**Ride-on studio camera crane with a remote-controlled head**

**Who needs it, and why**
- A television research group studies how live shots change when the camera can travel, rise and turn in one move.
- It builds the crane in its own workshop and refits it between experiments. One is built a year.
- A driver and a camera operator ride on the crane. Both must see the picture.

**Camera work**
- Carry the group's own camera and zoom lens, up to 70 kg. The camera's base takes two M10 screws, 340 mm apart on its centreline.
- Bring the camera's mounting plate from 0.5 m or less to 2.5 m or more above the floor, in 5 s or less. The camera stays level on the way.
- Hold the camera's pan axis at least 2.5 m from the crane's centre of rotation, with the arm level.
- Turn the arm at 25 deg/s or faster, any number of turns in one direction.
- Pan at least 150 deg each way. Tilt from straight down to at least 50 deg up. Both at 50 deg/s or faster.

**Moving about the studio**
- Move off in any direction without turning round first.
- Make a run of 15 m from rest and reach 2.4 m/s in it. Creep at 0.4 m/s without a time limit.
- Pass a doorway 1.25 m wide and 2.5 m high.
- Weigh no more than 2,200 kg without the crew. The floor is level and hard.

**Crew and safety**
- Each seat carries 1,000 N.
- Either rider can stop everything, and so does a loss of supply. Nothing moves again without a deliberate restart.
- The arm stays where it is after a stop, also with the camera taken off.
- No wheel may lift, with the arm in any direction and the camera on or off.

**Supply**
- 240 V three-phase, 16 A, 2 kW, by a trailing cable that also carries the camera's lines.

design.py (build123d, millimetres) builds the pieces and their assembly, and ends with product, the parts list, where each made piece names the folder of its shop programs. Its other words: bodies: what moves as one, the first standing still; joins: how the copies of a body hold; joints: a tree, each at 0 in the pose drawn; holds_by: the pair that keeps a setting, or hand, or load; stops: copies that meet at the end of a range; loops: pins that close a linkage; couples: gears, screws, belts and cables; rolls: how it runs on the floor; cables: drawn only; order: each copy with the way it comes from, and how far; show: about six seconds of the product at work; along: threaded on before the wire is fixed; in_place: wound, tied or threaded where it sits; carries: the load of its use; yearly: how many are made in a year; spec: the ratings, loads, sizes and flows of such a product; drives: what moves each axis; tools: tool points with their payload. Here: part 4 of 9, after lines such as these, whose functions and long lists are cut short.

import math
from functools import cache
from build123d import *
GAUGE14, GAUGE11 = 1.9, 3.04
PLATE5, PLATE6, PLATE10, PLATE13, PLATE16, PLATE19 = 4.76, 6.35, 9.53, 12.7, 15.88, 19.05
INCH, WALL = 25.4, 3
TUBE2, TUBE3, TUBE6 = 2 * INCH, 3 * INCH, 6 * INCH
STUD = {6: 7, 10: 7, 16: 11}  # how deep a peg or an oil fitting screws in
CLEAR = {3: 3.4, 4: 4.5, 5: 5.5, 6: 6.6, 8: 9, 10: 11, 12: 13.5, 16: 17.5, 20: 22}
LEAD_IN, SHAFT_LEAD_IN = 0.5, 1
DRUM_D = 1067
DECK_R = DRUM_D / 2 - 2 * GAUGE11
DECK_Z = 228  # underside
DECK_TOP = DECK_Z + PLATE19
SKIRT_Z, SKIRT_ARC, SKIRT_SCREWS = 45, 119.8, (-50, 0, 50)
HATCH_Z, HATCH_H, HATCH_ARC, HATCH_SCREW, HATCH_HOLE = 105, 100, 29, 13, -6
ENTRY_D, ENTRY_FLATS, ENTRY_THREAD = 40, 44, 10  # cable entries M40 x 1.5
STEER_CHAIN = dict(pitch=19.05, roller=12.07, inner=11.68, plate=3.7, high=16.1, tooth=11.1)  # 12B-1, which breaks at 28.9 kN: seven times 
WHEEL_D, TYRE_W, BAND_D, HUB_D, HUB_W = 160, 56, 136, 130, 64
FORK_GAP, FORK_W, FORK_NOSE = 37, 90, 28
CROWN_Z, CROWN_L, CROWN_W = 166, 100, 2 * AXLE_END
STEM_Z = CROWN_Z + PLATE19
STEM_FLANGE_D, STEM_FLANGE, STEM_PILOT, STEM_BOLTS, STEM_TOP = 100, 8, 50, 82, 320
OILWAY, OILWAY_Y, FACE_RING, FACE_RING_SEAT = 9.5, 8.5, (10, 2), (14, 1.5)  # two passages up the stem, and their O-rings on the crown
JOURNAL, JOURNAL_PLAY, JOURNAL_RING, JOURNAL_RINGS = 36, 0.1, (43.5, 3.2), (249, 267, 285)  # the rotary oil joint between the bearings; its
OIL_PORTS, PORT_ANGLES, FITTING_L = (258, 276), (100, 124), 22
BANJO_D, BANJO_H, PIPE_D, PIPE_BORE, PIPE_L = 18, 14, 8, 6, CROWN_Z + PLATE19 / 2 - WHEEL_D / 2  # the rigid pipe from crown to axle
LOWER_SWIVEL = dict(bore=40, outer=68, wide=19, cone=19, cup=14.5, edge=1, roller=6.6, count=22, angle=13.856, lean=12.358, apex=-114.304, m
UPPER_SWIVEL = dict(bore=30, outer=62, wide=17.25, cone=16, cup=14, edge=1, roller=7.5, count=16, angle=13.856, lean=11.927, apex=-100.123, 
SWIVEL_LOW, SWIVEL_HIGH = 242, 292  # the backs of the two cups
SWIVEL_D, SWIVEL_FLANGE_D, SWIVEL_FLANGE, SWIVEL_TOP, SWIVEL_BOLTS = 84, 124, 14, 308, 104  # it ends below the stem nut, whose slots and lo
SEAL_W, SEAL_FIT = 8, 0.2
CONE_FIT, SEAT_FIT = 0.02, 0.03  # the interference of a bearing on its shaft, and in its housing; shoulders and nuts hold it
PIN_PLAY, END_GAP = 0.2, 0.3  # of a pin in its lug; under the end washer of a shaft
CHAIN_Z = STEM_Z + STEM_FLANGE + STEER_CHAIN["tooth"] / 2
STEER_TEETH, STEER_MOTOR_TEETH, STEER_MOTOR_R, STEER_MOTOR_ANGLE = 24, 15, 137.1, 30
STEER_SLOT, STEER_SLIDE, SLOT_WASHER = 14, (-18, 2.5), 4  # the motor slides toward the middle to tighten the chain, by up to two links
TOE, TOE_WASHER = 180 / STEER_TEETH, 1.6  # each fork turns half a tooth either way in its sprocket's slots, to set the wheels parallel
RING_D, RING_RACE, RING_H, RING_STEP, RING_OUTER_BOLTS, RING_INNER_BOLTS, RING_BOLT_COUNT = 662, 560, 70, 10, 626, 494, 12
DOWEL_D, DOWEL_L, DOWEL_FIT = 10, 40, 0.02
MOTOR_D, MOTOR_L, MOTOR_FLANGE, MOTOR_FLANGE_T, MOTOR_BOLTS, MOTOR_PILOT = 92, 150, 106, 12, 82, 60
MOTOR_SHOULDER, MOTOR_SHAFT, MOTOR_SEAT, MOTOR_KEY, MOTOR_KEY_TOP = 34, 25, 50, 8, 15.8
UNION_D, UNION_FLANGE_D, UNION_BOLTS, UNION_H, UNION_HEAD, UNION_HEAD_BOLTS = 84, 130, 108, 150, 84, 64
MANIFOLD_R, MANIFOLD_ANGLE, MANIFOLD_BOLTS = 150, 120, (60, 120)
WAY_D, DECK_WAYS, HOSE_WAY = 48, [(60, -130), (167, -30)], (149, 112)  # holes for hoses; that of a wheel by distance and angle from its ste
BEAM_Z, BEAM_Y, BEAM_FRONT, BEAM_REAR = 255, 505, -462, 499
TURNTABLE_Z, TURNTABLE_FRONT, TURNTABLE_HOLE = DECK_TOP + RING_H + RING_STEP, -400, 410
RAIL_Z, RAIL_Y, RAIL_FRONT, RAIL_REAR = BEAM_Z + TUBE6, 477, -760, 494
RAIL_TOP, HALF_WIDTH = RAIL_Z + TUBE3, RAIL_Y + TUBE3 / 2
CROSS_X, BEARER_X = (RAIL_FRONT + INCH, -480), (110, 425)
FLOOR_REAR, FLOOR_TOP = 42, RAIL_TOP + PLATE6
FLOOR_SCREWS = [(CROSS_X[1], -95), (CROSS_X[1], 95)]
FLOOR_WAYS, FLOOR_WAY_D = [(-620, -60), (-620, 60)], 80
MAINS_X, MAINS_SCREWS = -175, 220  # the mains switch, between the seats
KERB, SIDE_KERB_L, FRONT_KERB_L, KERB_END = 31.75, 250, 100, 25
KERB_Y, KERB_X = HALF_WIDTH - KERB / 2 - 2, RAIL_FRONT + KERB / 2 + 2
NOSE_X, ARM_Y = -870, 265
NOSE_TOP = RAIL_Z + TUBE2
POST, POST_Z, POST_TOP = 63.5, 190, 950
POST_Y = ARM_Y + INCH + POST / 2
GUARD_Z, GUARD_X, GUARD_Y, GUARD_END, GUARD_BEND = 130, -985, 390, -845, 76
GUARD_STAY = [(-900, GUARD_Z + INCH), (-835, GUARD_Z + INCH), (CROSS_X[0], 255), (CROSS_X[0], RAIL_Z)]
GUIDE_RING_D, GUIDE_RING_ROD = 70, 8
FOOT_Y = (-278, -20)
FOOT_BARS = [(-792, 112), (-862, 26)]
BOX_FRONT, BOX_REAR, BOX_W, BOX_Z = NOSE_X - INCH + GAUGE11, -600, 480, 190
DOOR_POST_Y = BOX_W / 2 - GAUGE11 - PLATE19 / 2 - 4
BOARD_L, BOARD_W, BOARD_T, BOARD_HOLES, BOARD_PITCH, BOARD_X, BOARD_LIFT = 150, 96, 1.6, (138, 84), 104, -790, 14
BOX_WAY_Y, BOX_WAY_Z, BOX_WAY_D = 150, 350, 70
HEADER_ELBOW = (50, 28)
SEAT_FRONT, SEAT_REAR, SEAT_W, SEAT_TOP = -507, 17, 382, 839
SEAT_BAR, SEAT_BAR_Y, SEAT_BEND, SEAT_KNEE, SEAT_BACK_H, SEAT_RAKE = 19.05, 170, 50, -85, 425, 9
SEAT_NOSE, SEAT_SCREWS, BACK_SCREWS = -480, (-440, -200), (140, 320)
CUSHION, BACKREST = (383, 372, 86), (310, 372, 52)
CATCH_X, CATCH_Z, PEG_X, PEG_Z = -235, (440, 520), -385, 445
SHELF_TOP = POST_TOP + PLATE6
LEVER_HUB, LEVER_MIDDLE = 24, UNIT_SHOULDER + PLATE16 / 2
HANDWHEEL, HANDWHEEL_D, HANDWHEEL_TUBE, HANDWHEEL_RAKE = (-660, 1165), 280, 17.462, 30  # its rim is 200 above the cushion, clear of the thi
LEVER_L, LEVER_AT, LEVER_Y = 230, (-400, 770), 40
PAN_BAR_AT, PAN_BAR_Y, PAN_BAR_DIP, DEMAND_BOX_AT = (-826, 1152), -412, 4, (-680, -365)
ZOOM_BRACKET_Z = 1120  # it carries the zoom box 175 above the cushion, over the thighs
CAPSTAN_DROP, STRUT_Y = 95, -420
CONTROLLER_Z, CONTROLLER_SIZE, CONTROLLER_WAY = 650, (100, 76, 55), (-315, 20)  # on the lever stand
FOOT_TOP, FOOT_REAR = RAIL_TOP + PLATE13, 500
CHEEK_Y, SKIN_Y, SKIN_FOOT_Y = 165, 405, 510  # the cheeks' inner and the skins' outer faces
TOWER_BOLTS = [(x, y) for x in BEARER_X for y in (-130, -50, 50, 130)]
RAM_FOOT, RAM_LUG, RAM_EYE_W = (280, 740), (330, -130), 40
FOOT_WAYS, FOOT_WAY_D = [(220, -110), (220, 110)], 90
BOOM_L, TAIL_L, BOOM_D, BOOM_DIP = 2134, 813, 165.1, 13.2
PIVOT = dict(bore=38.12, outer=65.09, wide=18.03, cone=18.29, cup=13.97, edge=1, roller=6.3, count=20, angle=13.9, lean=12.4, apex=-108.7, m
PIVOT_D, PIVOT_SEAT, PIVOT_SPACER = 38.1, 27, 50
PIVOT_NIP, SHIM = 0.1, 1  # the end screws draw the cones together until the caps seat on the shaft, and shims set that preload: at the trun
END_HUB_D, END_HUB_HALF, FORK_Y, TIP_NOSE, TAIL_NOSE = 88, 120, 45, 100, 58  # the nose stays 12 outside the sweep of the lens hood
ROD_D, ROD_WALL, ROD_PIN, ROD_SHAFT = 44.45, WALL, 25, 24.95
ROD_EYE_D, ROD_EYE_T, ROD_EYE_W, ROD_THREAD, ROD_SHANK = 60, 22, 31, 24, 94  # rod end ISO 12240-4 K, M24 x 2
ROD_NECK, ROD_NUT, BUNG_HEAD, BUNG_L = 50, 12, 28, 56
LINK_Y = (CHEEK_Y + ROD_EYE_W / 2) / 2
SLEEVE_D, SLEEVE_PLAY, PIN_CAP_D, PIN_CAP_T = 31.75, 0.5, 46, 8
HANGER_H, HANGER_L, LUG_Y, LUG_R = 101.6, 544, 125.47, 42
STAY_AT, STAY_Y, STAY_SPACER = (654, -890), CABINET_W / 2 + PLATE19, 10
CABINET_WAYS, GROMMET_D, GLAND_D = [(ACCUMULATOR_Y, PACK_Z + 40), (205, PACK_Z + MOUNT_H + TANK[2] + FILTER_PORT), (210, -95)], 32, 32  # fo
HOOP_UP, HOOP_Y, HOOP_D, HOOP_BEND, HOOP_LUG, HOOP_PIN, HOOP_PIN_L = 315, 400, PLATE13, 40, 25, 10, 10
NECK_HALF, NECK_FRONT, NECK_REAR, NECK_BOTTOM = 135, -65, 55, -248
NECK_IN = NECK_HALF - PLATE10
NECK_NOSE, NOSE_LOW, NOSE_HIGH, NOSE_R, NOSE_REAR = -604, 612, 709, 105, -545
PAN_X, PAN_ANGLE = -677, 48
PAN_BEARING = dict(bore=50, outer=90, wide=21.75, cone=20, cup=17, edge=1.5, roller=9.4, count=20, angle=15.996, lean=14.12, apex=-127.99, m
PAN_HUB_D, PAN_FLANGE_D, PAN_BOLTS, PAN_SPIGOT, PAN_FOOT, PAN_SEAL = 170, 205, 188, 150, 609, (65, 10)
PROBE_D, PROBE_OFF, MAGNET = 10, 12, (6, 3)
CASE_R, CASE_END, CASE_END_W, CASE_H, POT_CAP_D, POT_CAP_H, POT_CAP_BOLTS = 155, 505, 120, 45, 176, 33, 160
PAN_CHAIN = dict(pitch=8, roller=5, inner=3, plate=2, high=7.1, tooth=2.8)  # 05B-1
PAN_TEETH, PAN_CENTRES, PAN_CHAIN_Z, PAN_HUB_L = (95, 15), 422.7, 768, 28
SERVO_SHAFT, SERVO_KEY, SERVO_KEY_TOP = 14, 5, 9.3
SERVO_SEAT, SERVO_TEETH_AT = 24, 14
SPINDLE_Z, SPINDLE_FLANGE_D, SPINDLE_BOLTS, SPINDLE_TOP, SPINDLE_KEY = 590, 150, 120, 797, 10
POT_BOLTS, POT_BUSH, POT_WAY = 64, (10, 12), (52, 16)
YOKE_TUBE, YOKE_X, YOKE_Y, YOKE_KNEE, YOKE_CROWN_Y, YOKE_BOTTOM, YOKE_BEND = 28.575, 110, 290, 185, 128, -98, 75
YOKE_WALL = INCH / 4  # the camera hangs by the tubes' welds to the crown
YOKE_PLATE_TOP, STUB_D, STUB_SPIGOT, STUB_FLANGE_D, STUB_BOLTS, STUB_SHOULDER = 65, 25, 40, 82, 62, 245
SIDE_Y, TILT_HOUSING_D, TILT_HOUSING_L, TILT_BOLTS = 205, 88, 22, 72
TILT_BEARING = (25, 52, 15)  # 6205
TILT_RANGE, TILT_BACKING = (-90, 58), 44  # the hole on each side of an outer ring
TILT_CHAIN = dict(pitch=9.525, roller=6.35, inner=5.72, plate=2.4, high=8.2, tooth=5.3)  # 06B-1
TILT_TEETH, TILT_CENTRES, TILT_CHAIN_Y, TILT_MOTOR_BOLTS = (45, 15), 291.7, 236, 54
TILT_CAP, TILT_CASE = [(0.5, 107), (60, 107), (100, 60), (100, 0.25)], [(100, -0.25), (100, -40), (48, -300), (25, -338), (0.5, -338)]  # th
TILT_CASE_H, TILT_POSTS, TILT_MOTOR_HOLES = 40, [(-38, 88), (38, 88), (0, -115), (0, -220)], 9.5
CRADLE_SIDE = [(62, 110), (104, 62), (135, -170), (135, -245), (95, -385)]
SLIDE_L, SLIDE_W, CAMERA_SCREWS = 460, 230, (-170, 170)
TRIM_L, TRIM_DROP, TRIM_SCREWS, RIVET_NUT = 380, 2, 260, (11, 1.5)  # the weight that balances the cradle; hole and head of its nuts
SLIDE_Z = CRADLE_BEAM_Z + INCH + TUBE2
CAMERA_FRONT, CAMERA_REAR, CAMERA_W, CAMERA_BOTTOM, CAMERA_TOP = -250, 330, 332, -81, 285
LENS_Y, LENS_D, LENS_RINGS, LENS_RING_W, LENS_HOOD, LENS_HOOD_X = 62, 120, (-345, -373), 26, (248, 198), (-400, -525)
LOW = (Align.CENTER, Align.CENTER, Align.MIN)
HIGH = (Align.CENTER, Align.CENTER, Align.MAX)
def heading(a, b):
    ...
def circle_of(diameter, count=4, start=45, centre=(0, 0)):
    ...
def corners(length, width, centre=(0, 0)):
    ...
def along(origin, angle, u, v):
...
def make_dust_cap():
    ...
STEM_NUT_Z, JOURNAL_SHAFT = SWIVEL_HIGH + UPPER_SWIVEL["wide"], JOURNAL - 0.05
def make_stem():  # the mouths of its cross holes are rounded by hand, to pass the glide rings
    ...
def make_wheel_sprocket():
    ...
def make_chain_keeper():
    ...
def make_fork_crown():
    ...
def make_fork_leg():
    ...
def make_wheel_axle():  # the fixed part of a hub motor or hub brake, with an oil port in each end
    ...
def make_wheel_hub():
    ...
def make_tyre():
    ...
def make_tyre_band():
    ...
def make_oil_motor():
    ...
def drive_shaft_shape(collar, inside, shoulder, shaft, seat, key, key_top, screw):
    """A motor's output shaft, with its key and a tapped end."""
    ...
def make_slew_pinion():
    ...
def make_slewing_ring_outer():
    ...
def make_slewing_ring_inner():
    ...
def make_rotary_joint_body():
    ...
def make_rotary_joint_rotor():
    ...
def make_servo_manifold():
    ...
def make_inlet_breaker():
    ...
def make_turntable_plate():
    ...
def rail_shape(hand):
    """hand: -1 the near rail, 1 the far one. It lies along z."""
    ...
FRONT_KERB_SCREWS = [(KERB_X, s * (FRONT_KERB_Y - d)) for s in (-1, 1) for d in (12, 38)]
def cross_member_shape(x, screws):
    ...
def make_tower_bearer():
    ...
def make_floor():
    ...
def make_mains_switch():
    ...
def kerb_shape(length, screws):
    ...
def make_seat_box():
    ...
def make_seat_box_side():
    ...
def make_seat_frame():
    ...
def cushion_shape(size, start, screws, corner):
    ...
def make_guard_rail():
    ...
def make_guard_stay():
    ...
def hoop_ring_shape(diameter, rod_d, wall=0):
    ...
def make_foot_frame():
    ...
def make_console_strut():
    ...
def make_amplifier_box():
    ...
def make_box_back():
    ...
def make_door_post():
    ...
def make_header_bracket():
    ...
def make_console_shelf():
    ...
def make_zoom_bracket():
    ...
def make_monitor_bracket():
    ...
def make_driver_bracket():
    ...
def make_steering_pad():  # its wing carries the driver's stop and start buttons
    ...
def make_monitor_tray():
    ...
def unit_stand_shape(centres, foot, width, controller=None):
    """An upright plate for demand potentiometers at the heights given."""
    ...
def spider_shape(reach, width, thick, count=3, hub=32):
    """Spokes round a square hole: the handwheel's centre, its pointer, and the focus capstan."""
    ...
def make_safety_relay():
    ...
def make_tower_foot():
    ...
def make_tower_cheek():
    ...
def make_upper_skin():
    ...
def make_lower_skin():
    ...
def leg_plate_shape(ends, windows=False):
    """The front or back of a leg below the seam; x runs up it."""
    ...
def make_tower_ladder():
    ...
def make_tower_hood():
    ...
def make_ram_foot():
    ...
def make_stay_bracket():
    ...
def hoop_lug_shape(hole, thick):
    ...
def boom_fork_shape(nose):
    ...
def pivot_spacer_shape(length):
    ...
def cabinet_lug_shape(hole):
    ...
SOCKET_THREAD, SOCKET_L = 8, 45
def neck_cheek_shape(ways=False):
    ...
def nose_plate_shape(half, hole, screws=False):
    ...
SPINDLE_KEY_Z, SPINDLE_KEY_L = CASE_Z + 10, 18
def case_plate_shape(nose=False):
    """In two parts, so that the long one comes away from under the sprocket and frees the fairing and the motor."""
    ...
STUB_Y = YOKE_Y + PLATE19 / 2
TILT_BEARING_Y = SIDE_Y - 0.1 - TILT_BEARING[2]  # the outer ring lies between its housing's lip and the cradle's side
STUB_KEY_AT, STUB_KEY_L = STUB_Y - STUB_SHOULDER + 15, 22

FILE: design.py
def make_stub_shaft():  # its end screw clamps bearing and hub against the shoulder, so that the cradle ties the yoke's legs together
    shoulder, end = STUB_Y - STUB_SHOULDER, STUB_Y - TILT_BEARING_Y - END_GAP
    with BuildPart() as stub:
        revolve(half_section((0, -10), (STUB_FLANGE_D / 2, -10), (STUB_FLANGE_D / 2, 0), (STUB_SPIGOT / 2, 0), (STUB_SPIGOT / 2, shoulder), (STUB_D / 2, shoulder), (STUB_D / 2, end), (0, end)), axis=Axis.Z)
        add(Pos(STUB_D / 2 - 4, 0, STUB_KEY_AT) * key_shape(8, 7, STUB_KEY_L), mode=Mode.SUBTRACT)
        bore(CLEAR[6], 11, spots(circle_of(STUB_BOLTS)))
        tapped(10, 20, [Pos(0, 0, end)])
    return stub.part


def cradle_side_shape(motor):
    with BuildPart() as plate:
        with BuildSketch():
            add(outline(CRADLE_SIDE + [(-x, z) for x, z in CRADLE_SIDE[::-1]], 12))
            holes(TILT_BACKING, [(0, 0)])
            holes(6, circle_of(TILT_BOLTS))
            if motor:
                holes(26, [(0, -TILT_CENTRES)])
                holes(TILT_MOTOR_HOLES, circle_of(TILT_MOTOR_BOLTS, centre=(0, -TILT_CENTRES)))  # wide: the motor slides to tighten the chain
                holes(5, TILT_POSTS)
            else:
                holes(4, circle_of(TILT_BOLTS, 2, 90))
                add(outline([(-70, -110), (70, -110), (80, -160), (-80, -160)], 15), mode=Mode.SUBTRACT)
                add(outline([(-85, -252), (85, -252), (55, -335), (-55, -335)], 15), mode=Mode.SUBTRACT)
        extrude(amount=PLATE10)
    return plate.part


def make_tilt_housing():
    seat, deep = (TILT_BEARING[1] - SEAT_FIT / 2) / 2, SIDE_Y - TILT_BEARING_Y
    with BuildPart() as housing:
        revolve(half_section((seat, 0), (TILT_HOUSING_D / 2, 0), (TILT_HOUSING_D / 2, TILT_HOUSING_L), (TILT_BACKING / 2, TILT_HOUSING_L), (TILT_BACKING / 2, deep), (seat, deep)), axis=Axis.Z)
        bore(CLEAR[6], TILT_HOUSING_L + 1, spots(circle_of(TILT_BOLTS), TILT_HOUSING_L))
    return housing.part


def tilt_hub_shape(teeth=0):
    """Keyed on a stub shaft, between its shoulder and the bearing: the fixed sprocket, or the potentiometer's hub."""
    length = STUB_SHOULDER - TILT_BEARING_Y - TILT_BEARING[2]
    with BuildPart() as hub:
        Cylinder(23, 29, align=LOW)
        Cylinder(16.5, length, align=LOW)
        if teeth:
            extrude(Pos(0, 0, STUB_SHOULDER - TILT_CHAIN_Y - TILT_CHAIN["tooth"] / 2) * sprocket_teeth(TILT_CHAIN, teeth), TILT_CHAIN["tooth"], dir=(0, 0, 1))
        rod(STUB_D, (0, 0, -1), (0, 0, length + 1), Mode.SUBTRACT)
        block((0, 15.8), (-4, 4), (-1, 27), mode=Mode.SUBTRACT)
    return hub.part


def make_tilt_pot():
    with BuildPart() as case:
        revolve(half_section((23.04, 0), (42, 0), (42, 3), (31, 3), (31, 26), (23.04, 26)), axis=Axis.Z)
        bore(CLEAR[4], 4, spots(circle_of(TILT_BOLTS, 2, 90), 3))
    return case.part


def make_tilt_motor():
    with BuildPart() as motor:
        Cylinder(36, 58, align=HIGH)
        block((-47, 47), (-47, 47), (-195, -55), 5)  # gearbox
        block((-41, 41), (-41, 41), (-310, -190), 5)  # motor
        rod(70, (0, 0, -305), (0, 0, -325))  # tachogenerator and brake
        for y in (-20, 0, 20):
            rod(11, (-15, y, -320), (-15, y, -362))
        rod(22, (-35, 15, -215), (-62, 15, -215))
        bore(20.06, 45, [Pos()])
        bore(5, 14, spots(circle_of(TILT_MOTOR_BOLTS)))
    return motor.part


def tilt_wall_shape(edge):
    with BuildPart() as wall:
        extrude(folded(edge[::-1], GAUGE14), TILT_CASE_H)
    return wall.part


def tilt_lid_shape(edge, posts):
    half = [(x, z, 0.5 if abs(z) < 1 else 2 * GAUGE14) for x, z in edge if x > 1]
    with BuildPart() as lid:
        with BuildSketch():
            add(outline(half + [(-x, z, r) for x, z, r in half[::-1]]))
            holes(STUB_SPIGOT + 3, [(0, 0)])
            holes(CLEAR[5], posts)
        extrude(amount=GAUGE14)
    return lid.part


def make_trim_beam():
    with BuildPart() as beam:
        extrude(box_section(TUBE2, TUBE2, WALL), SIDE_Y, both=True)
        bore(RIVET_NUT[0], WALL + 1, [front(INCH, -TRIM_DROP, s * TRIM_SCREWS / 2) for s in (-1, 1)])
    return beam.part


def make_trim_weight():
    with BuildPart() as weight:
        Box(TRIM_L, TUBE2, TUBE2, align=LOW)
        bore(CLEAR[8], TUBE2 + 1, spots(circle_of(TRIM_SCREWS, 2, 0), TUBE2))
    return weight.part


def make_camera_slide():
    with BuildPart() as slide:
        with BuildSketch():
            RectangleRounded(SLIDE_L, SLIDE_W, 10)
            with Locations(*[(x, 0) for x in CAMERA_SCREWS]):
                SlotCenterToCenter(60, CLEAR[10], mode=Mode.SUBTRACT)  # to balance the camera
            RectangleRounded(200, 80, 15, mode=Mode.SUBTRACT)
        extrude(amount=PLATE13)
    return slide.part


def make_camera():
    half, shoe = CAMERA_W / 2, SLIDE_Z + PLATE13
    with BuildPart() as camera:
        block((CAMERA_FRONT, CAMERA_REAR), (-half, half), (CAMERA_BOTTOM, CAMERA_TOP), 10)
        block((-215, 215), (-95, 95), (shoe, CAMERA_BOTTOM + 2))  # wedge plate
        block((CAMERA_FRONT - 6, CAMERA_FRONT + 2), (-140, 150), (CAMERA_TOP - 22, CAMERA_TOP - 12))
        rod(14, (CAMERA_FRONT - 16, -112, 228), (CAMERA_FRONT - 16, 112, 228))  # lens hanger
        for y in (-100, 100):
            block((CAMERA_FRONT - 24, CAMERA_FRONT + 2), (y - 9, y + 9), (205, 252), 3)
            rod(14, (CAMERA_FRONT - 14, y, 215), (CAMERA_FRONT - 60, y + 12, 150))
        revolve(Pos(CAMERA_FRONT + 45, 0, CAMERA_TOP) * half_section((0, -2), (26, -2), (26, 6), (18, 10), (14, 32), (6, 42), (0, 43), edge=0), Axis((CAMERA_FRONT + 45, 0, 0), (0, 0, 1)))  # cue lamp
        for s in (-1, 1):
            block((-200, -105), (s * half - 4, s * half + 4), (135, 235), 2)  # number plate
            block((-215, 290), (s * half - 2, s * half + 2), (-55, 95), mode=Mode.SUBTRACT)  # side door
        rod(16, (CAMERA_FRONT - 5, -145, -62), (CAMERA_FRONT + 5, -145, -62))
        rod(46, (CAMERA_REAR - 5, 100, -30), (CAMERA_REAR + 14, 100, -30))  # cable socket
        bore(10, 26, spots([(x, 0) for x in CAMERA_SCREWS], shoe, True))
    return camera.part


def make_zoom_lens():
    back = LENS_RINGS[0] + LENS_RING_W / 2 + 0.5
    with BuildPart() as lens:
        extrude(Plane.YZ.offset(CAMERA_FRONT) * outline([(-85, -76), (85, -76), (85, 108), (58, 136), (-58, 136), (-85, 108)], 6), CAMERA_FRONT - back, dir=(-1, 0, 0))
        rod(LENS_D, (back + 1, 0, 0), (LENS_HOOD_X[0], 0, 0))
        block((-325, CAMERA_FRONT - 1), (-150, -80), (-48, 8), 4)  # zoom and focus servos
        for z in (32, -8):
            rod(36, (-312, -152, z), (CAMERA_FRONT - 2, -152, z))
        block((-300, CAMERA_FRONT - 1), (-150, -80), (20, 44))
    return lens.part


def make_lens_glass():
    with BuildPart() as glass:
        Cylinder(LENS_D / 2 - 8.05, 4, align=HIGH)
    return glass.part


def make_lens_ring():
    with BuildPart() as ring:
        extrude(round_section(LENS_D + 16, 7.96), LENS_RING_W / 2, both=True)
        with PolarLocations(LENS_D / 2 + 8, 24):
            Box(3, 4, LENS_RING_W, mode=Mode.SUBTRACT)
    return ring.part


def make_lens_hood():
    (wide, high), (back, mouth) = LENS_HOOD, LENS_HOOD_X
    with BuildPart() as hood:
        block((mouth, back), (-wide / 2, wide / 2), (-high / 2, high / 2), 3)
        block((mouth - 1, back - 4), (10 - wide / 2, wide / 2 - 10), (10 - high / 2, high / 2 - 10), mode=Mode.SUBTRACT)
        rod(LENS_D - 16, (back - 5, 0, 0), (back + 1, 0, 0), Mode.SUBTRACT)
    return hood.part


# Pieces that are one of the shapes above, in their own sizes
def make_deck_grommet():
    return grommet_shape(WAY_D, PLATE19, 2)


def make_journal_ring():
    """The glide ring and the O-ring behind it are drawn in one"""
    with BuildPart() as ring:
        extrude(round_section(JOURNAL_RING[0] + SEAL_FIT, (JOURNAL_RING[0] - JOURNAL_SHAFT) / 2 + SEAL_FIT), JOURNAL_RING[1] / 2 - 0.1, both=True)
    return ring.part


def make_lower_swivel_cup():
    return cup_shape(LOWER_SWIVEL)


def make_lower_swivel_cone():
    return cone_shape(LOWER_SWIVEL)


def make_swivel_seal():
    return shaft_seal_shape(STEM_PILOT, LOWER_SWIVEL["outer"], SEAL_W)


def make_upper_swivel_cup():
    return cup_shape(UPPER_SWIVEL)


def make_upper_swivel_cone():
    return cone_shape(UPPER_SWIVEL)


def make_swivel_fitting():
    return port_part_shape(10, 14, 6, FITTING_L, 5.5)


def make_face_ring():
    return o_ring_shape(*FACE_RING)


def make_stem_nut():
    return slotted_nut_shape(UPPER_SWIVEL["bore"], 45, 9)


def make_washer_m8():
    return ring_shape(8.4, 16, TOE_WASHER)


def make_axle_nut():
    return nut_shape(20, 30, 18)


def make_oil_motor_shaft():
    return drive_shaft_shape(32, 99.9, MOTOR_SHOULDER, MOTOR_SHAFT, MOTOR_SEAT, MOTOR_KEY, MOTOR_KEY_TOP, 10)


def make_slot_washer_m10():
    return ring_shape(10.5, 28, SLOT_WASHER)


def make_steering_sprocket():
    return sprocket_shape(STEER_CHAIN, STEER_MOTOR_TEETH, DECK_TOP - CHAIN_Z - MOTOR_SHOULDER, 56, MOTOR_SEAT, MOTOR_SHAFT, MOTOR_KEY, MOTOR_KEY_TOP)


def make_large_washer_m10():
    return ring_shape(10.5, 30, 2.5)


def make_steering_chain():
    return chain_shape(STEER_CHAIN, STEER_WHEELS, 0)


def make_ring_dowel():
    return shaft_shape(DOWEL_D, DOWEL_L, screws=False)


def make_clinch_nut_m5():
    return clinch_nut_shape(5, 8.7)


def make_blanking_plug():
    return entry_shape()


def make_entry_nut():
    return nut_shape(ENTRY_D, 46, 5)


def make_trailing_cable_socket():
    return entry_shape(socket=True)

def make_side_beam():
    return box_tube_shape(TUBE3, TUBE6, PLATE6, BEAM_REAR - BEAM_FRONT)


def make_rear_beam():
    return box_tube_shape(TUBE2, TUBE6, PLATE6, 2 * BEAM_Y - TUBE3)


def make_beam_cap():
    return plate_shape(TUBE3, TUBE6, GAUGE11, 2 * PLATE6)


def make_near_rail():
    return rail_shape(-1)


def make_far_rail():
    return rail_shape(1)


def make_rail_cap():
    return plate_shape(TUBE3, TUBE3, GAUGE11, 2 * PLATE6)


def make_front_member():
    return cross_member_shape(CROSS_X[0], FRONT_KERB_SCREWS)


def make_seat_member():
    return cross_member_shape(CROSS_X[1], FLOOR_SCREWS)


def make_nose_arm():
    return box_tube_shape(TUBE2, TUBE2, WALL, RAIL_FRONT - NOSE_X - INCH)


def make_nose_tube():
    return box_tube_shape(TUBE2, TUBE2, WALL, 2 * ARM_Y + TUBE2)


def make_console_post():
    return box_tube_shape(POST, POST, PLATE5, POST_TOP - POST_Z)


def make_nose_plate():
    return plate_shape(RAIL_FRONT - NOSE_X + INCH - 3, 2 * ARM_Y + TUBE2 - 6, GAUGE11)


def make_foot_bar():
    return round_tube_shape(INCH, WALL, FOOT_Y[1] - FOOT_Y[0] - PLATE10)


def make_cable_ring():
    return hoop_ring_shape(GUIDE_RING_D, GUIDE_RING_ROD)


def make_pan_bar_stand():
    return unit_stand_shape([0, -CAPSTAN_DROP], SHELF_TOP - PAN_BAR_AT[1], 100)


def make_box_grommet():
    return grommet_shape(BOX_WAY_D, GAUGE14)


def make_leg_front():
    return leg_plate_shape(LEG_FRONT, windows=True)


def make_leg_back():
    return leg_plate_shape(LEG_REAR)


def make_hoop_lug():
    return hoop_lug_shape(8, PLATE13)


def make_tower_grommet():
    return grommet_shape(FOOT_WAY_D, PLATE13)


def make_lever_stand():
    return unit_stand_shape([0], FLOOR_TOP - LEVER_AT[1], 130, CONTROLLER_Z - LEVER_AT[1])


def make_floor_grommet():
    return grommet_shape(FLOOR_WAY_D, PLATE6)


def make_seat_cushion():
    return cushion_shape(CUSHION, SEAT_FRONT + 7, SEAT_SCREWS, 45)


def make_seat_back():
    return cushion_shape(BACKREST, 108, BACK_SCREWS, 45)


def make_large_washer_m6():
    return ring_shape(6.6, 22, 2)


def make_side_kerb():
    return kerb_shape(SIDE_KERB_L, [s * (SIDE_KERB_L / 2 - KERB_END) for s in (-1, 1)])


def make_front_kerb():
    return kerb_shape(FRONT_KERB_L, [-12, -38])


def make_headset_peg():
    return port_part_shape(6, 19, 8, 34)


def make_hose_fitting():
    """It turns down, along -y, so that the hose hangs from it."""
    leg, high = HEADER_ELBOW
    with BuildPart() as elbow:
        add(port_part_shape(16, 19, 8, high))
        block((-12, 12), (-12, 12), (high - 12, high + 12), 3)
        rod(22, (0, 0, high), (0, -leg, high))
        rod(11, (0, 0, -STUD[16]), (0, 0, high + 7), Mode.SUBTRACT)
        rod(10.5, (0, 0, high), (0, -leg, high), Mode.SUBTRACT)
    return elbow.part


def make_screw_plug():
    return port_part_shape(16, 17, 7)


def make_board_standoff():
    return ring_shape(3, 4.2, BOARD_LIFT)


def make_heading_pointer():
    return spider_shape(122, 16, GAUGE11, 1, LEVER_HUB)  # it points out between two spokes


def make_handwheel_spokes():
    return spider_shape((HANDWHEEL_D - HANDWHEEL_TUBE) / 2 - 0.1, 14, PLATE13)


def make_handwheel_rim():
    return hoop_ring_shape(HANDWHEEL_D, HANDWHEEL_TUBE, GAUGE14)


def make_large_washer_m8():
    return ring_shape(9, 28, 3)


def make_focus_capstan():
    return spider_shape(58, 15, PLATE16, 3, LEVER_HUB)


def make_ram_pin():
    return shaft_shape(ROD_SHAFT, 2 * (RAM_FORK + PLATE13 - END_GAP))


def make_levelling_rod():
    return round_tube_shape(ROD_D, ROD_WALL, BOOM_L - 2 * ROD_START)


def make_right_hand_nut():
    return nut_shape(ROD_THREAD, 36, ROD_NUT)


def make_left_hand_nut():
    return nut_shape(ROD_THREAD, 36, ROD_NUT)


def make_tail_rod():
    return round_tube_shape(ROD_D, ROD_WALL, TAIL_L - 2 * ROD_START)


def make_tower_sleeve():
    return round_tube_shape(SLEEVE_D, WALL, LINK_Y - ROD_EYE_W - SLEEVE_PLAY)


def make_rod_shaft():
    return shaft_shape(ROD_SHAFT, 2 * (SKIN_Y - END_GAP))


def make_tip_fork():
    return boom_fork_shape(TIP_NOSE)


def make_tail_fork():
    return boom_fork_shape(TAIL_NOSE)


def make_pivot_bearing_cup():
    return cup_shape(PIVOT)


def make_pivot_bearing_cone():
    return cone_shape(PIVOT)


def make_pivot_seal():
    return shaft_seal_shape(PIVOT_SPACER, PIVOT["outer"], SEAL_W)


def make_end_spacer():
    return pivot_spacer_shape(NECK_IN - END_CONE - SHIM)


def make_trunnion_spacer():
    return pivot_spacer_shape(CHEEK_Y - TRUNNION_CONE)


def make_elevation_pot_hub():
    return pivot_spacer_shape(CHEEK_Y - TRUNNION_CONE)


def make_shim():
    return ring_shape(PIVOT_D + 0.1, 54, SHIM)


def make_trunnion_shaft():
    return shaft_shape(PIVOT_D, 2 * (SKIN_Y + SHIM - PIVOT_NIP), lead_in=LEAD_IN)


def make_cabinet_hanger():
    return box_tube_shape(INCH, HANGER_H, WALL, HANGER_L)


def make_pivot_lug():
    return cabinet_lug_shape(PIVOT_D + PIN_PLAY)


def make_link_lug():
    return cabinet_lug_shape(ROD_PIN)


def make_cabinet_grommet():
    return grommet_shape(GROMMET_D, GAUGE11)


def make_mains_gland():
    return gland_shape(GLAND_D, 36, 31, 18)


def make_gland_nut():
    return nut_shape(GLAND_D, 36, 4)


def make_end_shaft():
    return shaft_shape(PIVOT_D, 2 * (LUG_Y + PLATE19 - PIVOT_NIP), lead_in=LEAD_IN)


def make_link_sleeve():
    return round_tube_shape(SLEEVE_D, WALL, 2 * LINK_Y - ROD_EYE_W - SLEEVE_PLAY)


def make_lug_sleeve():
    return round_tube_shape(SLEEVE_D, WALL, LUG_Y - LINK_Y - ROD_EYE_W / 2 - SLEEVE_PLAY)


def make_link_shaft():
    return shaft_shape(ROD_SHAFT, 2 * (LUG_Y + PLATE19 - END_GAP))


def make_large_washer_m12():
    return ring_shape(13, 37, 3)


def make_hoop_eye():
    return hoop_lug_shape(HOOP_PIN + PIN_PLAY, PLATE10)


def make_near_neck_cheek():
    return neck_cheek_shape()


def make_neck_rear():
    return plate_shape(2 * NECK_IN, 235, PLATE5)


def make_lower_nose_plate():
    return nose_plate_shape(NECK_IN, PAN_SPIGOT)


def make_far_neck_cheek():
    return neck_cheek_shape(ways=True)


def make_nose_bulkhead():
    return plate_shape(2 * NECK_IN, NOSE_HIGH - NOSE_LOW - 2 * PLATE13 - 2, PLATE6)


def make_upper_nose_plate():
    return nose_plate_shape(NECK_HALF, PAN_HUB_D, screws=True)


def make_neck_socket():  # with its plug
    with BuildPart() as socket:
        with BuildSketch():
            RegularPolygon(16, 6, major_radius=False)
        extrude(amount=6.5)
        revolve(half_section((0, -SOCKET_THREAD), (12.5, -SOCKET_THREAD), (12.5, 12), (16, 12), (16, 30), (12, 30), (12, SOCKET_L), (0, SOCKET_L)), axis=Axis.Z)
    return socket.part


def make_neck_grommet():
    return grommet_shape(POT_WAY[1], PLATE10, 3)


def make_neck_sleeve():
    return round_tube_shape(SLEEVE_D, WALL, NECK_IN - PLATE19 - ROD_EYE_W / 2 - SLEEVE_PLAY)


def make_neck_shaft():
    return shaft_shape(ROD_SHAFT, 2 * NECK_HALF, screws=False)


def make_set_screw_m8x25():
    return set_screw_shape(8, 25)


def make_pan_bearing_cup():
    return cup_shape(PAN_BEARING)


def make_pan_bearing_cone():
    return cone_shape(PAN_BEARING)


def make_pan_seal():
    return shaft_seal_shape(PAN_SEAL[0], PAN_BEARING["outer"], PAN_SEAL[1])


def make_limit_magnet():
    return round_tube_shape(MAGNET[0], 0, MAGNET[1])


def make_spindle_key():
    return key_shape(SPINDLE_KEY, 8, SPINDLE_KEY_L)


def make_pan_motor_shaft():
    return drive_shaft_shape(20, 44.9, PAN_SHOULDER, SERVO_SHAFT, SERVO_SEAT, SERVO_KEY, SERVO_KEY_TOP, 5)


def make_standoff_m5x30():
    return standoff_shape(30)


def make_pan_case_plate():
    return case_plate_shape()


def make_pan_case_nose():
    return case_plate_shape(nose=True)


def make_case_grommet():
    return grommet_shape(POT_WAY[1], PLATE6)


def make_spindle_nut():
    return slotted_nut_shape(PAN_BEARING["bore"], 70, 11)


def make_pan_motor_sprocket():
    return sprocket_shape(PAN_CHAIN, PAN_TEETH[1], SERVO_TEETH_AT, 26, SERVO_SEAT, SERVO_SHAFT, SERVO_KEY, SERVO_KEY_TOP)


def make_large_washer_m5():
    return ring_shape(5.5, 18, 2)


def make_pan_chain():
    return chain_shape(PAN_CHAIN, PAN_WHEELS, PAN_ANGLE)


def make_standoff_m5x45():
    return standoff_shape(45)


def make_pot_coupling():
    return ring_shape(5.8, POT_BUSH[0] + 0.3, POT_BUSH[1])


def make_pan_case_end():
    return plate_shape(CASE_END_W - 2 * GAUGE14 - 0.2, CASE_H, GAUGE14, 0.5)


def make_lid_grommet():
    return grommet_shape(POT_WAY[1], GAUGE11)


def make_clinch_nut_m4():
    return clinch_nut_shape(4, 7.9)


def make_pan_pot_shaft():
    return shaft_shape(6, 38, screws=False)


def make_yoke_tube_plug():
    return tube_plug_shape(YOKE_TUBE, YOKE_WALL)


def make_drive_side():
    return cradle_side_shape(motor=True)


def make_cradle_beam():
    return box_tube_shape(TUBE2, TUBE2, WALL, 2 * SIDE_Y)


def make_cradle_bar():
    return round_tube_shape(INCH, WALL, 2 * SIDE_Y)


def make_idle_side():
    return cradle_side_shape(motor=False)


def make_slide_rail():
    return box_tube_shape(TUBE2, TUBE2, WALL, SLIDE_L - 40)


def make_tilt_bearing_outer():
    return ring_shape(34.2, *TILT_BEARING[1:])


def make_tilt_bearing_inner():
    return ring_shape(TILT_BEARING[0], 33.6, TILT_BEARING[2])


def make_tilt_motor_shaft():
    return drive_shaft_shape(20, 44.9, TILT_SHOULDER, SERVO_SHAFT, SERVO_SEAT, SERVO_KEY, SERVO_KEY_TOP, 5)


def make_tilt_motor_sprocket():
    return sprocket_shape(TILT_CHAIN, TILT_TEETH[1], SERVO_TEETH_AT, 28, SERVO_SEAT, SERVO_SHAFT, SERVO_KEY, SERVO_KEY_TOP)


def make_tilt_sprocket():
    return tilt_hub_shape(TILT_TEETH[0])


def make_tilt_chain():
    return chain_shape(TILT_CHAIN, TILT_WHEELS, 0)


def make_standoff_m5x40():
    return standoff_shape(40)


def make_tilt_pot_hub():
    return tilt_hub_shape()


def make_stub_key():
    return key_shape(8, 7, STUB_KEY_L)


def make_tilt_cap_lid():
    return tilt_lid_shape(TILT_CAP, TILT_POSTS[:2])


def make_tilt_cap_wall():
    return tilt_wall_shape(TILT_CAP)


def make_tilt_case_lid():
    return tilt_lid_shape(TILT_CASE, TILT_POSTS[2:])


def make_tilt_case_wall():
    return tilt_wall_shape(TILT_CASE)


def copies(piece, places):
    return [place * piece for place in places]


if __name__ == "__main__":
    assembly = Compound(children=[
        Pos(0, 0, DECK_Z) * make_deck(),  # Deck-1
        *copies(make_deck_grommet(), spots(DECK_WAYS + HOSE_WAYS, DECK_Z)),  # Deck grommet
        *copies(make_swivel_housing(), SWIVELS),  # Swivel housing
        *copies(make_journal_ring(), on(SWIVELS, [Pos(0, 0, z) for z in JOURNAL_RINGS])),  # Journal ring
        *copies(make_lower_swivel_cup(), on(WHEELS, [Pos(0, 0, SWIVEL_LOW) * FLIP])),  # Lower swivel cup
        *copies(make_lower_swivel_cone(), on(WHEELS, [Pos(0, 0, SWIVEL_LOW) * FLIP])),  # Lower swivel cone
        *copies(make_swivel_seal(), on(WHEELS, [Pos(0, 0, DECK_Z - SWIVEL_FLANGE + SEAL_W) * FLIP])),  # Swivel seal
        *copies(make_upper_swivel_cup(), on(WHEELS, [Pos(0, 0, SWIVEL_HIGH)])),  # Upper swivel cup
        *copies(make_upper_swivel_cone(), on(WHEELS, [Pos(0, 0, SWIVEL_HIGH)])),  # Upper swivel cone
        *copies(screw_shape("ISO4762", 8, 30), on(SWIVELS, spots(SWIVEL_HOLES, DECK_TOP))),  # Cap screw M8x30
        *copies(make_swivel_fitting(), on(SWIVELS, SWIVEL_PORTS)),  # Swivel fitting
        *copies(make_fork_crown(), on(WHEELS, [Pos(0, 0, CROWN_Z)])),  # Fork crown
        *copies(make_fork_leg(), on(WHEELS, both(FORK_GAP, PLATE13, 0, WHEEL_D / 2))),  # Fork leg
        *copies(make_face_ring(), on(WHEELS, spots([(0, -OILWAY_Y), (0, OILWAY_Y)], STEM_Z - FACE_RING_SEAT[1] / 2))),  # Face ring
        *copies(make_stem(), WHEELS),  # Stem
        *copies(make_wheel_sprocket(), on(WHEELS, [Pos(0, 0, STEM_Z + STEM_FLANGE)])),  # Wheel sprocket
        *copies(make_washer_m8(), SPROCKET_BOLTS),  # Washer M8
        *copies(screw_shape("ISO4017", 8, 35), on(SPROCKET_BOLTS, [Pos(0, 0, TOE_WASHER)])),  # Hex bolt M8x35
        *copies(make_stem_nut(), on(WHEELS, [Pos(0, 0, STEM_NUT_Z)])),  # Stem nut
        *copies(make_dust_cap(), on(WHEELS, [Pos(0, 0, SWIVEL_TOP)])),  # Dust cap
        *copies(make_wheel_axle(), on(WHEELS[0::2], [side(0, 0, WHEEL_D / 2)])),  # Motor axle
        *copies(make_wheel_hub(), on(WHEELS[0::2], [side(0, 0, WHEEL_D / 2)])),  # Motor hub
        *copies(make_tyre_band(), on(WHEELS[0::2], [side(0, 0, WHEEL_D / 2)])),  # Tyre band
        *copies(make_tyre(), on(WHEELS[0::2], [side(0, 0, WHEEL_D / 2)])),  # Tyre
        *copies(make_wheel_axle(), on(WHEELS[1::2], [side(0, 0, WHEEL_D / 2)])),  # Brake axle
        *copies(make_wheel_hub(), on(WHEELS[1::2], [side(0, 0, WHEEL_D / 2)])),  # Brake hub
        *copies(make_tyre_band(), on(WHEELS[1::2], [side(0, 0, WHEEL_D / 2)])),  # Tyre band
        *copies(make_tyre(), on(WHEELS[1::2], [side(0, 0, WHEEL_D / 2)])),  # Tyre
        *copies(make_axle_nut(), on(WHEELS, outward(FORK_GAP + PLATE13, 0, WHEEL_D / 2))),  # Axle nut
        *copies(make_fork_pipe(), on(WHEELS, CROWN_PORTS)),  # Fork pipe
        *copies(make_banjo_bolt(), on(WHEELS, on(CROWN_PORTS + AXLE_PORTS, [Pos(0, 0, BANJO_H)]))),  # Banjo bolt
        STEER_MOTOR * make_oil_motor(),  # Oil motor-1
        STEER_MOTOR * Rot(0, 0, STEER_MOTOR_ANGLE - STEER_PHASE) * make_oil_motor_shaft(),  # Oil motor shaft-1
        *copies(make_slot_washer_m10(), on(STEER_MOTOR, spots(corners(MOTOR_BOLTS, MOTOR_BOLTS), PLATE19))),  # Slot washer M10
        *copies(screw_shape("ISO4017", 10, 50), on(STEER_MOTOR, spots(corners(MOTOR_BOLTS, MOTOR_BOLTS), PLATE19 + SLOT_WASHER))),  # Hex bolt M10x50
        *copies(make_flange_nut(), on(STEER_MOTOR, spots(corners(MOTOR_BOLTS, MOTOR_BOLTS), -MOTOR_FLANGE_T, True))),  # Flange nut
        STEER_MOTOR * Rot(0, 0, STEER_MOTOR_ANGLE - STEER_PHASE) * Pos(0, 0, MOTOR_SHOULDER) * make_steering_sprocket(),  # Steering sprocket-1
        STEER_MOTOR * Rot(0, 0, STEER_MOTOR_ANGLE - STEER_PHASE) * Pos(0, 0, MOTOR_SHOULDER + MOTOR_SEAT) * make_large_washer_m10(),  # Large washer M10-1
        STEER_MOTOR * Rot(0, 0, STEER_MOTOR_ANGLE - STEER_PHASE) * Pos(0, 0, MOTOR_SHOULDER + MOTOR_SEAT + 2.5) * screw_shape("ISO4762", 10, 20),  # Cap screw M10x20-1
        SLEW_MOTOR * make_oil_motor(),  # Slew motor-1
        SLEW_MOTOR * make_oil_motor_shaft(),  # Slew motor shaft-1
        *copies(screw_shape("ISO4762", 10, 25), on(SLEW_MOTOR, spots(corners(MOTOR_BOLTS, MOTOR_BOLTS), -MOTOR_FLANGE_T, True))),  # Cap screw M10x25
        SLEW_MOTOR * Pos(0, 0, MOTOR_SHOULDER) * make_slew_pinion(),  # Slew pinion-1
        SLEW_MOTOR * Pos(0, 0, MOTOR_SHOULDER + MOTOR_SEAT) * make_large_washer_m10(),  # Large washer M10-2
        SLEW_MOTOR * Pos(0, 0, MOTOR_SHOULDER + MOTOR_SEAT + 2.5) * screw_shape("ISO4762", 10, 20),  # Cap screw M10x20-2
        Pos(0, 0, CHAIN_Z) * make_steering_chain(),  # Steering chain-1
        *copies(make_chain_keeper(), spots(KEEPERS, DECK_Z)),  # Chain keeper
        *copies(screw_shape("ISO7380", 8, 35), spots(KEEPERS, DECK_TOP)),  # Button screw M8x35
        MANIFOLD * make_servo_manifold(),  # Servo manifold-1
        *copies(screw_shape("ISO4762", 8, 35), on(MANIFOLD, spots(corners(*MANIFOLD_BOLTS), PLATE19))),  # Cap screw M8x35
        Pos(0, 0, DECK_TOP) * make_rotary_joint_body(),  # Rotary joint body-1
        Pos(0, 0, DECK_TOP) * make_rotary_joint_rotor(),  # Rotary joint rotor-1
        *copies(screw_shape("ISO4762", 8, 25), spots(circle_of(UNION_BOLTS, start=75), DECK_TOP + 10)),  # Cap screw M8x25
        BREAKER * make_inlet_breaker(),  # Inlet breaker-1
        *copies(screw_shape("ISO7380", 6, 10), on(BREAKER, spots(BREAKER_FEET, 3))),  # Button screw M6x10
        EARTHS[0] * make_earth_tag(),  # Earth tag-1
        EARTHS[0] * Pos(0, 0, TAG_T) * screw_shape("ISO4762", 5, 8),  # Cap screw M5x8-1
        *copies(make_skirt(), THIRDS),  # Skirt
        *copies(make_cable_guard(), THIRDS),  # Cable guard
        *copies(make_clinch_nut_m5(), on(THIRDS, [radial(DECK_R - 0.02, s * HATCH_SCREW, HATCH_Z + HATCH_H / 2) * FLIP for s in (-1, 1)])),  # Clinch nut M5
        *copies(make_clinch_nut_m5(), on(THIRDS, on(band_screws(DECK_R - 0.02), [FLIP]))),  # Clinch nut M5
        *copies(screw_shape("ISO7380", 6, 12), on(THIRDS, [radial(DECK_R + GAUGE11, a, DECK_Z + PLATE19 / 2) for a in SKIRT_SCREWS])),  # Button screw M6x12
        *copies(make_hatch(), THIRDS[::2]),  # Hatch
        *copies(make_blanking_plug(), on(THIRDS[::2], [radial(DRUM_D / 2, HATCH_HOLE, HATCH_Z + HATCH_H / 2)])),  # Blanking plug
        *copies(make_entry_nut(), on(THIRDS[::2], [radial(DRUM_D / 2 - GAUGE11 - 0.7, HATCH_HOLE, HATCH_Z + HATCH_H / 2) * FLIP])),  # Entry nut
        *copies(make_hatch(), THIRDS[1:2]),  # Hatch
        *copies(make_trailing_cable_socket(), on(THIRDS[1:2], [radial(DRUM_D / 2, HATCH_HOLE, HATCH_Z + HATCH_H / 2)])),  # Trailing cable socket
        *copies(make_entry_nut(), on(THIRDS[1:2], [radial(DRUM_D / 2 - GAUGE11 - 0.7, HATCH_HOLE, HATCH_Z + HATCH_H / 2) * FLIP])),  # Entry nut
        *copies(screw_shape("ISO7380", 5, 10), on(THIRDS, [radial(DRUM_D / 2, s * HATCH_SCREW, HATCH_Z + HATCH_H / 2) for s in (-1, 1)])),  # Button screw M5x10
        *copies(screw_shape("ISO7380", 5, 10), on(THIRDS, band_screws(DRUM_D / 2))),  # Button screw M5x10
        Pos(0, 0, TURNTABLE_Z) * make_turntable_plate(),  # Turntable plate-1
        *copies(make_side_beam(), [front(BEAM_FRONT, s * BEAM_Y, BEAM_Z + TUBE6 / 2) for s in (-1, 1)]),  # Side beam
        side(BEAM_Y - TUBE3 / 2, BEAM_REAR - INCH, BEAM_Z + TUBE6 / 2) * make_rear_beam(),  # Rear beam-1
        *copies(make_beam_cap(), [front(x, s * BEAM_Y, BEAM_Z + TUBE6 / 2) for x in (BEAM_FRONT - GAUGE11, BEAM_REAR) for s in (-1, 1)]),  # Beam cap
        front(0, -RAIL_Y, RAIL_Z + TUBE3 / 2) * make_near_rail(),  # Near rail-1
        front(0, RAIL_Y, RAIL_Z + TUBE3 / 2) * make_far_rail(),  # Far rail-1
        *copies(make_rail_cap(), [front(x, s * RAIL_Y, RAIL_Z + TUBE3 / 2) for x in (RAIL_FRONT - GAUGE11, RAIL_REAR) for s in (-1, 1)]),  # Rail cap
        side(0, CROSS_X[0], RAIL_Z + TUBE3 / 2) * make_front_member(),  # Front member-1
        side(0, CROSS_X[1], RAIL_Z + TUBE3 / 2) * make_seat_member(),  # Seat member-1
        *copies(make_tower_bearer(), [side(0, x, RAIL_Z + TUBE3 / 2) for x in BEARER_X]),  # Tower bearer
        *copies(make_nose_arm(), [front(NOSE_X + INCH, s * ARM_Y, RAIL_Z + INCH) for s in (-1, 1)]),  # Nose arm
        side(ARM_Y + INCH, NOSE_X, RAIL_Z + INCH) * make_nose_tube(),  # Nose tube-1
        *copies(make_console_post(), [Pos(NOSE_X, s * POST_Y, POST_Z) for s in (-1, 1)]),  # Console post
        Pos(0, 0, BOX_Z) * make_amplifier_box(),  # Amplifier box-1
        *copies(make_door_post(), [Pos(BOX_FRONT + PLATE19 / 2, s * DOOR_POST_Y, BOX_Z + GAUGE14) for s in (-1, 1)]),  # Door post
        front(BOX_REAR, 0, (RAIL_Z + BOX_Z) / 2) * make_box_back(),  # Box back-1
        Pos((RAIL_FRONT + NOSE_X - INCH + 1) / 2, 0, NOSE_TOP) * make_nose_plate(),  # Nose plate-1
        *copies(make_foot_frame(), [side(y + PLATE10 / 2, 0, NOSE_TOP + GAUGE11) for y in FOOT_Y]),  # Foot frame
        *copies(make_foot_bar(), [side(FOOT_Y[1] - PLATE10 / 2, x, NOSE_TOP + GAUGE11 + z) for x, z in FOOT_BARS]),  # Foot bar
        *copies(make_guard_stay(), [Pos(0, s * GUARD_Y) for s in (-1, 1)]),  # Guard stay
        Pos(0, 0, GUARD_Z) * make_guard_rail(),  # Guard rail-1
        side(-GUARD_Y, *along(GUARD_STAY[1], heading(*GUARD_STAY[1:3]), 85, -(GUIDE_RING_D + GUIDE_RING_ROD + INCH) / 2)) * make_cable_ring(),  # Cable ring-1
        HEADER * Pos(0, 0, -PLATE6) * make_header_bracket(),  # Header bracket-1
        Pos(0, 0, POST_TOP) * make_console_shelf(),  # Console shelf-1
        side(STRUT_Y) * make_console_strut(),  # Console strut-1

        *copies(make_monitor_bracket(), on(Pos(0, -POST_Y), both(POST / 2, PLATE6))),  # Monitor bracket
        *copies(make_driver_bracket(), on(Pos(0, POST_Y), both(POST / 2, PLATE6))),  # Driver bracket
        *copies(make_monitor_tray(), MONITORS),  # Monitor tray
        STEERING * Pos(0, 0, -PLATE6) * make_steering_pad(),  # Steering pad-1
        PAN_BAR * Pos(0, 0, -PLATE10) * make_pan_bar_stand(),  # Pan bar stand-1
        Pos(0, 0, ZOOM_BRACKET_Z) * make_zoom_bracket(),  # Zoom bracket-1
        *copies(make_box_grommet(), [front(BOX_REAR, s * BOX_WAY_Y, BOX_WAY_Z) for s in (-1, 1)]),  # Box grommet
        EARTHS[1] * make_earth_tag(),  # Earth tag-2
        EARTHS[1] * Pos(0, 0, TAG_T) * screw_shape("ISO4762", 5, 8),  # Cap screw M5x8-2
        Pos(0, 0, DECK_TOP) * make_slewing_ring_outer(),  # Slewing ring outer-1
        Pos(0, 0, DECK_TOP) * make_slewing_ring_inner(),  # Slewing ring inner-1
        *copies(screw_shape("ISO4762", 12, 45), spots(circle_of(RING_INNER_BOLTS, RING_BOLT_COUNT, 15), TURNTABLE_Z + PLATE19)),  # Cap screw M12x45
        *copies(screw_shape("ISO4762", 12, 45), spots(circle_of(RING_OUTER_BOLTS, RING_BOLT_COUNT, 15), DECK_Z, True)),  # Cap screw M12x45
        *copies(make_ring_dowel(), spots(RING_DOWELS, DECK_Z + DOWEL_L / 2)),  # Ring dowel
        Pos(0, 0, RAIL_TOP) * make_tower_foot(),  # Tower foot-1
        *copies(make_ram_foot(), both(RAM_FORK, PLATE13, *RAM_FOOT)),  # Ram foot
        *copies(make_tower_cheek(), both(CHEEK_Y, PLATE13)),  # Tower cheek
        *copies(make_leg_front(), on(sloped(LEG_FRONT[0], heading(*LEG_FRONT)), [FLIP, Pos(0, 0, -PLATE6)])),  # Leg front
        *copies(make_leg_back(), on(sloped(LEG_REAR[0], heading(*LEG_REAR)), [Pos(0, 0, PLATE6) * FLIP, Pos()])),  # Leg back
        *copies(make_tower_ladder(), on(sloped(LEG_FRONT[1], heading(LEG_FRONT[1], HOOD_FRONT)), [FLIP, Pos(0, 0, -PLATE5)])),  # Tower ladder
        *copies(make_tower_hood(), [Pos(0, s * (LEG_IN + LEG_OUT) / 2) for s in (-1, 1)]),  # Tower hood
        *copies(make_lower_skin(), [Pos(0, -SKIN_FOOT_Y, FOOT_TOP) * Rot(90 - SKIN_LEAN, 0, 0) * Pos(0, 0, -PLATE5), Pos(0, SKIN_FOOT_Y, FOOT_TOP) * Rot(90 + SKIN_LEAN, 0, 0)]),  # Lower skin
        *copies(make_upper_skin(), both(LEG_OUT, PLATE5)),  # Upper skin
        *copies(make_stay_bracket(), both(STAY_Y - PLATE19, PLATE19, *STAY_FOOT)),  # Stay bracket
        *copies(make_hoop_lug(), on(both(HOOP_Y - HOOP_PIN_L / 2 - PLATE13, PLATE13, *HOOP_AT), [Rot(0, 0, heading(*LEG_REAR) - 180)])),  # Hoop lug
        *copies(make_tower_grommet(), spots(FOOT_WAYS, RAIL_TOP)),  # Tower grommet
        *copies(screw_shape("ISO4017", 16, 40), spots(TOWER_BOLTS, FOOT_TOP)),  # Hex bolt M16x40
        Pos(0, 0, RAIL_TOP) * make_floor(),  # Floor-1
        *copies(make_seat_box(), on(SEATS, [Pos(0, 0, FLOOR_TOP)])),  # Seat box
        *copies(make_seat_box_side(), on(SEATS, both(SEAT_W / 2 - GAUGE11, GAUGE11, 0, FLOOR_TOP))),  # Seat box side
        LEVER * Pos(0, 0, -PLATE10) * make_lever_stand(),  # Lever stand-1
        *copies(make_clinch_nut_m5(), [place * FLIP for place in outward(HALF_WIDTH - GAUGE11, CATCH_X, CATCH_Z[1])]),  # Clinch nut M5
        *copies(make_floor_grommet(), spots(FLOOR_WAYS, RAIL_TOP)),  # Floor grommet
        Pos(MAINS_X, 0, FLOOR_TOP) * make_mains_switch(),  # Mains switch-1
        *copies(screw_shape("ISO7380", 6, 10), spots(MAINS_FEET, FLOOR_TOP + 3)),  # Button screw M6x10
        RELAY * make_safety_relay(),  # Safety relay-1
        *copies(screw_shape("ISO7380", 6, 10), spots(RELAY_FEET, FLOOR_TOP + 3)),  # Button screw M6x10
        Pos(*CONTROLLER_WAY, RAIL_TOP) * make_case_grommet(),  # Case grommet-1
        *copies(make_seat_frame(), SEATS),  # Seat frame
        *copies(make_seat_cushion(), on(SEATS, [Pos(0, 0, SEAT_TOP + SEAT_BAR)])),  # Seat cushion
        *copies(screw_shape("ISO4762", 6, 35), on(SEATS, spots([(x, s * SEAT_BAR_Y) for x in SEAT_SCREWS for s in (-1, 1)], SEAT_TOP - GAUGE11, True))),  # Cap screw M6x35
        *copies(make_seat_back(), on(SEATS, [SEAT_BACK * Pos(0, 0, SEAT_BAR / 2)])),  # Seat back
        *copies(screw_shape("ISO7380", 6, 35), on(SEATS, on(SEAT_BACK, spots([(u, s * SEAT_BAR_Y) for u in BACK_SCREWS for s in (-1, 1)], -SEAT_BAR / 2, True)))),  # Button screw M6x35
        *copies(screw_shape("ISO7380", 6, 16), spots(FLOOR_SCREWS, FLOOR_TOP)),  # Button screw M6x16
        *copies(make_large_washer_m6(), spots(ROTOR_SCREWS, FLOOR_TOP)),  # Large washer M6
        *copies(screw_shape("ISO7380", 6, 20), spots(ROTOR_SCREWS, FLOOR_TOP + 2)),  # Button screw M6x20
        *copies(make_side_kerb(), [Pos(RAIL_FRONT + 2 + SIDE_KERB_L / 2, s * KERB_Y, FLOOR_TOP) for s in (-1, 1)]),  # Side kerb
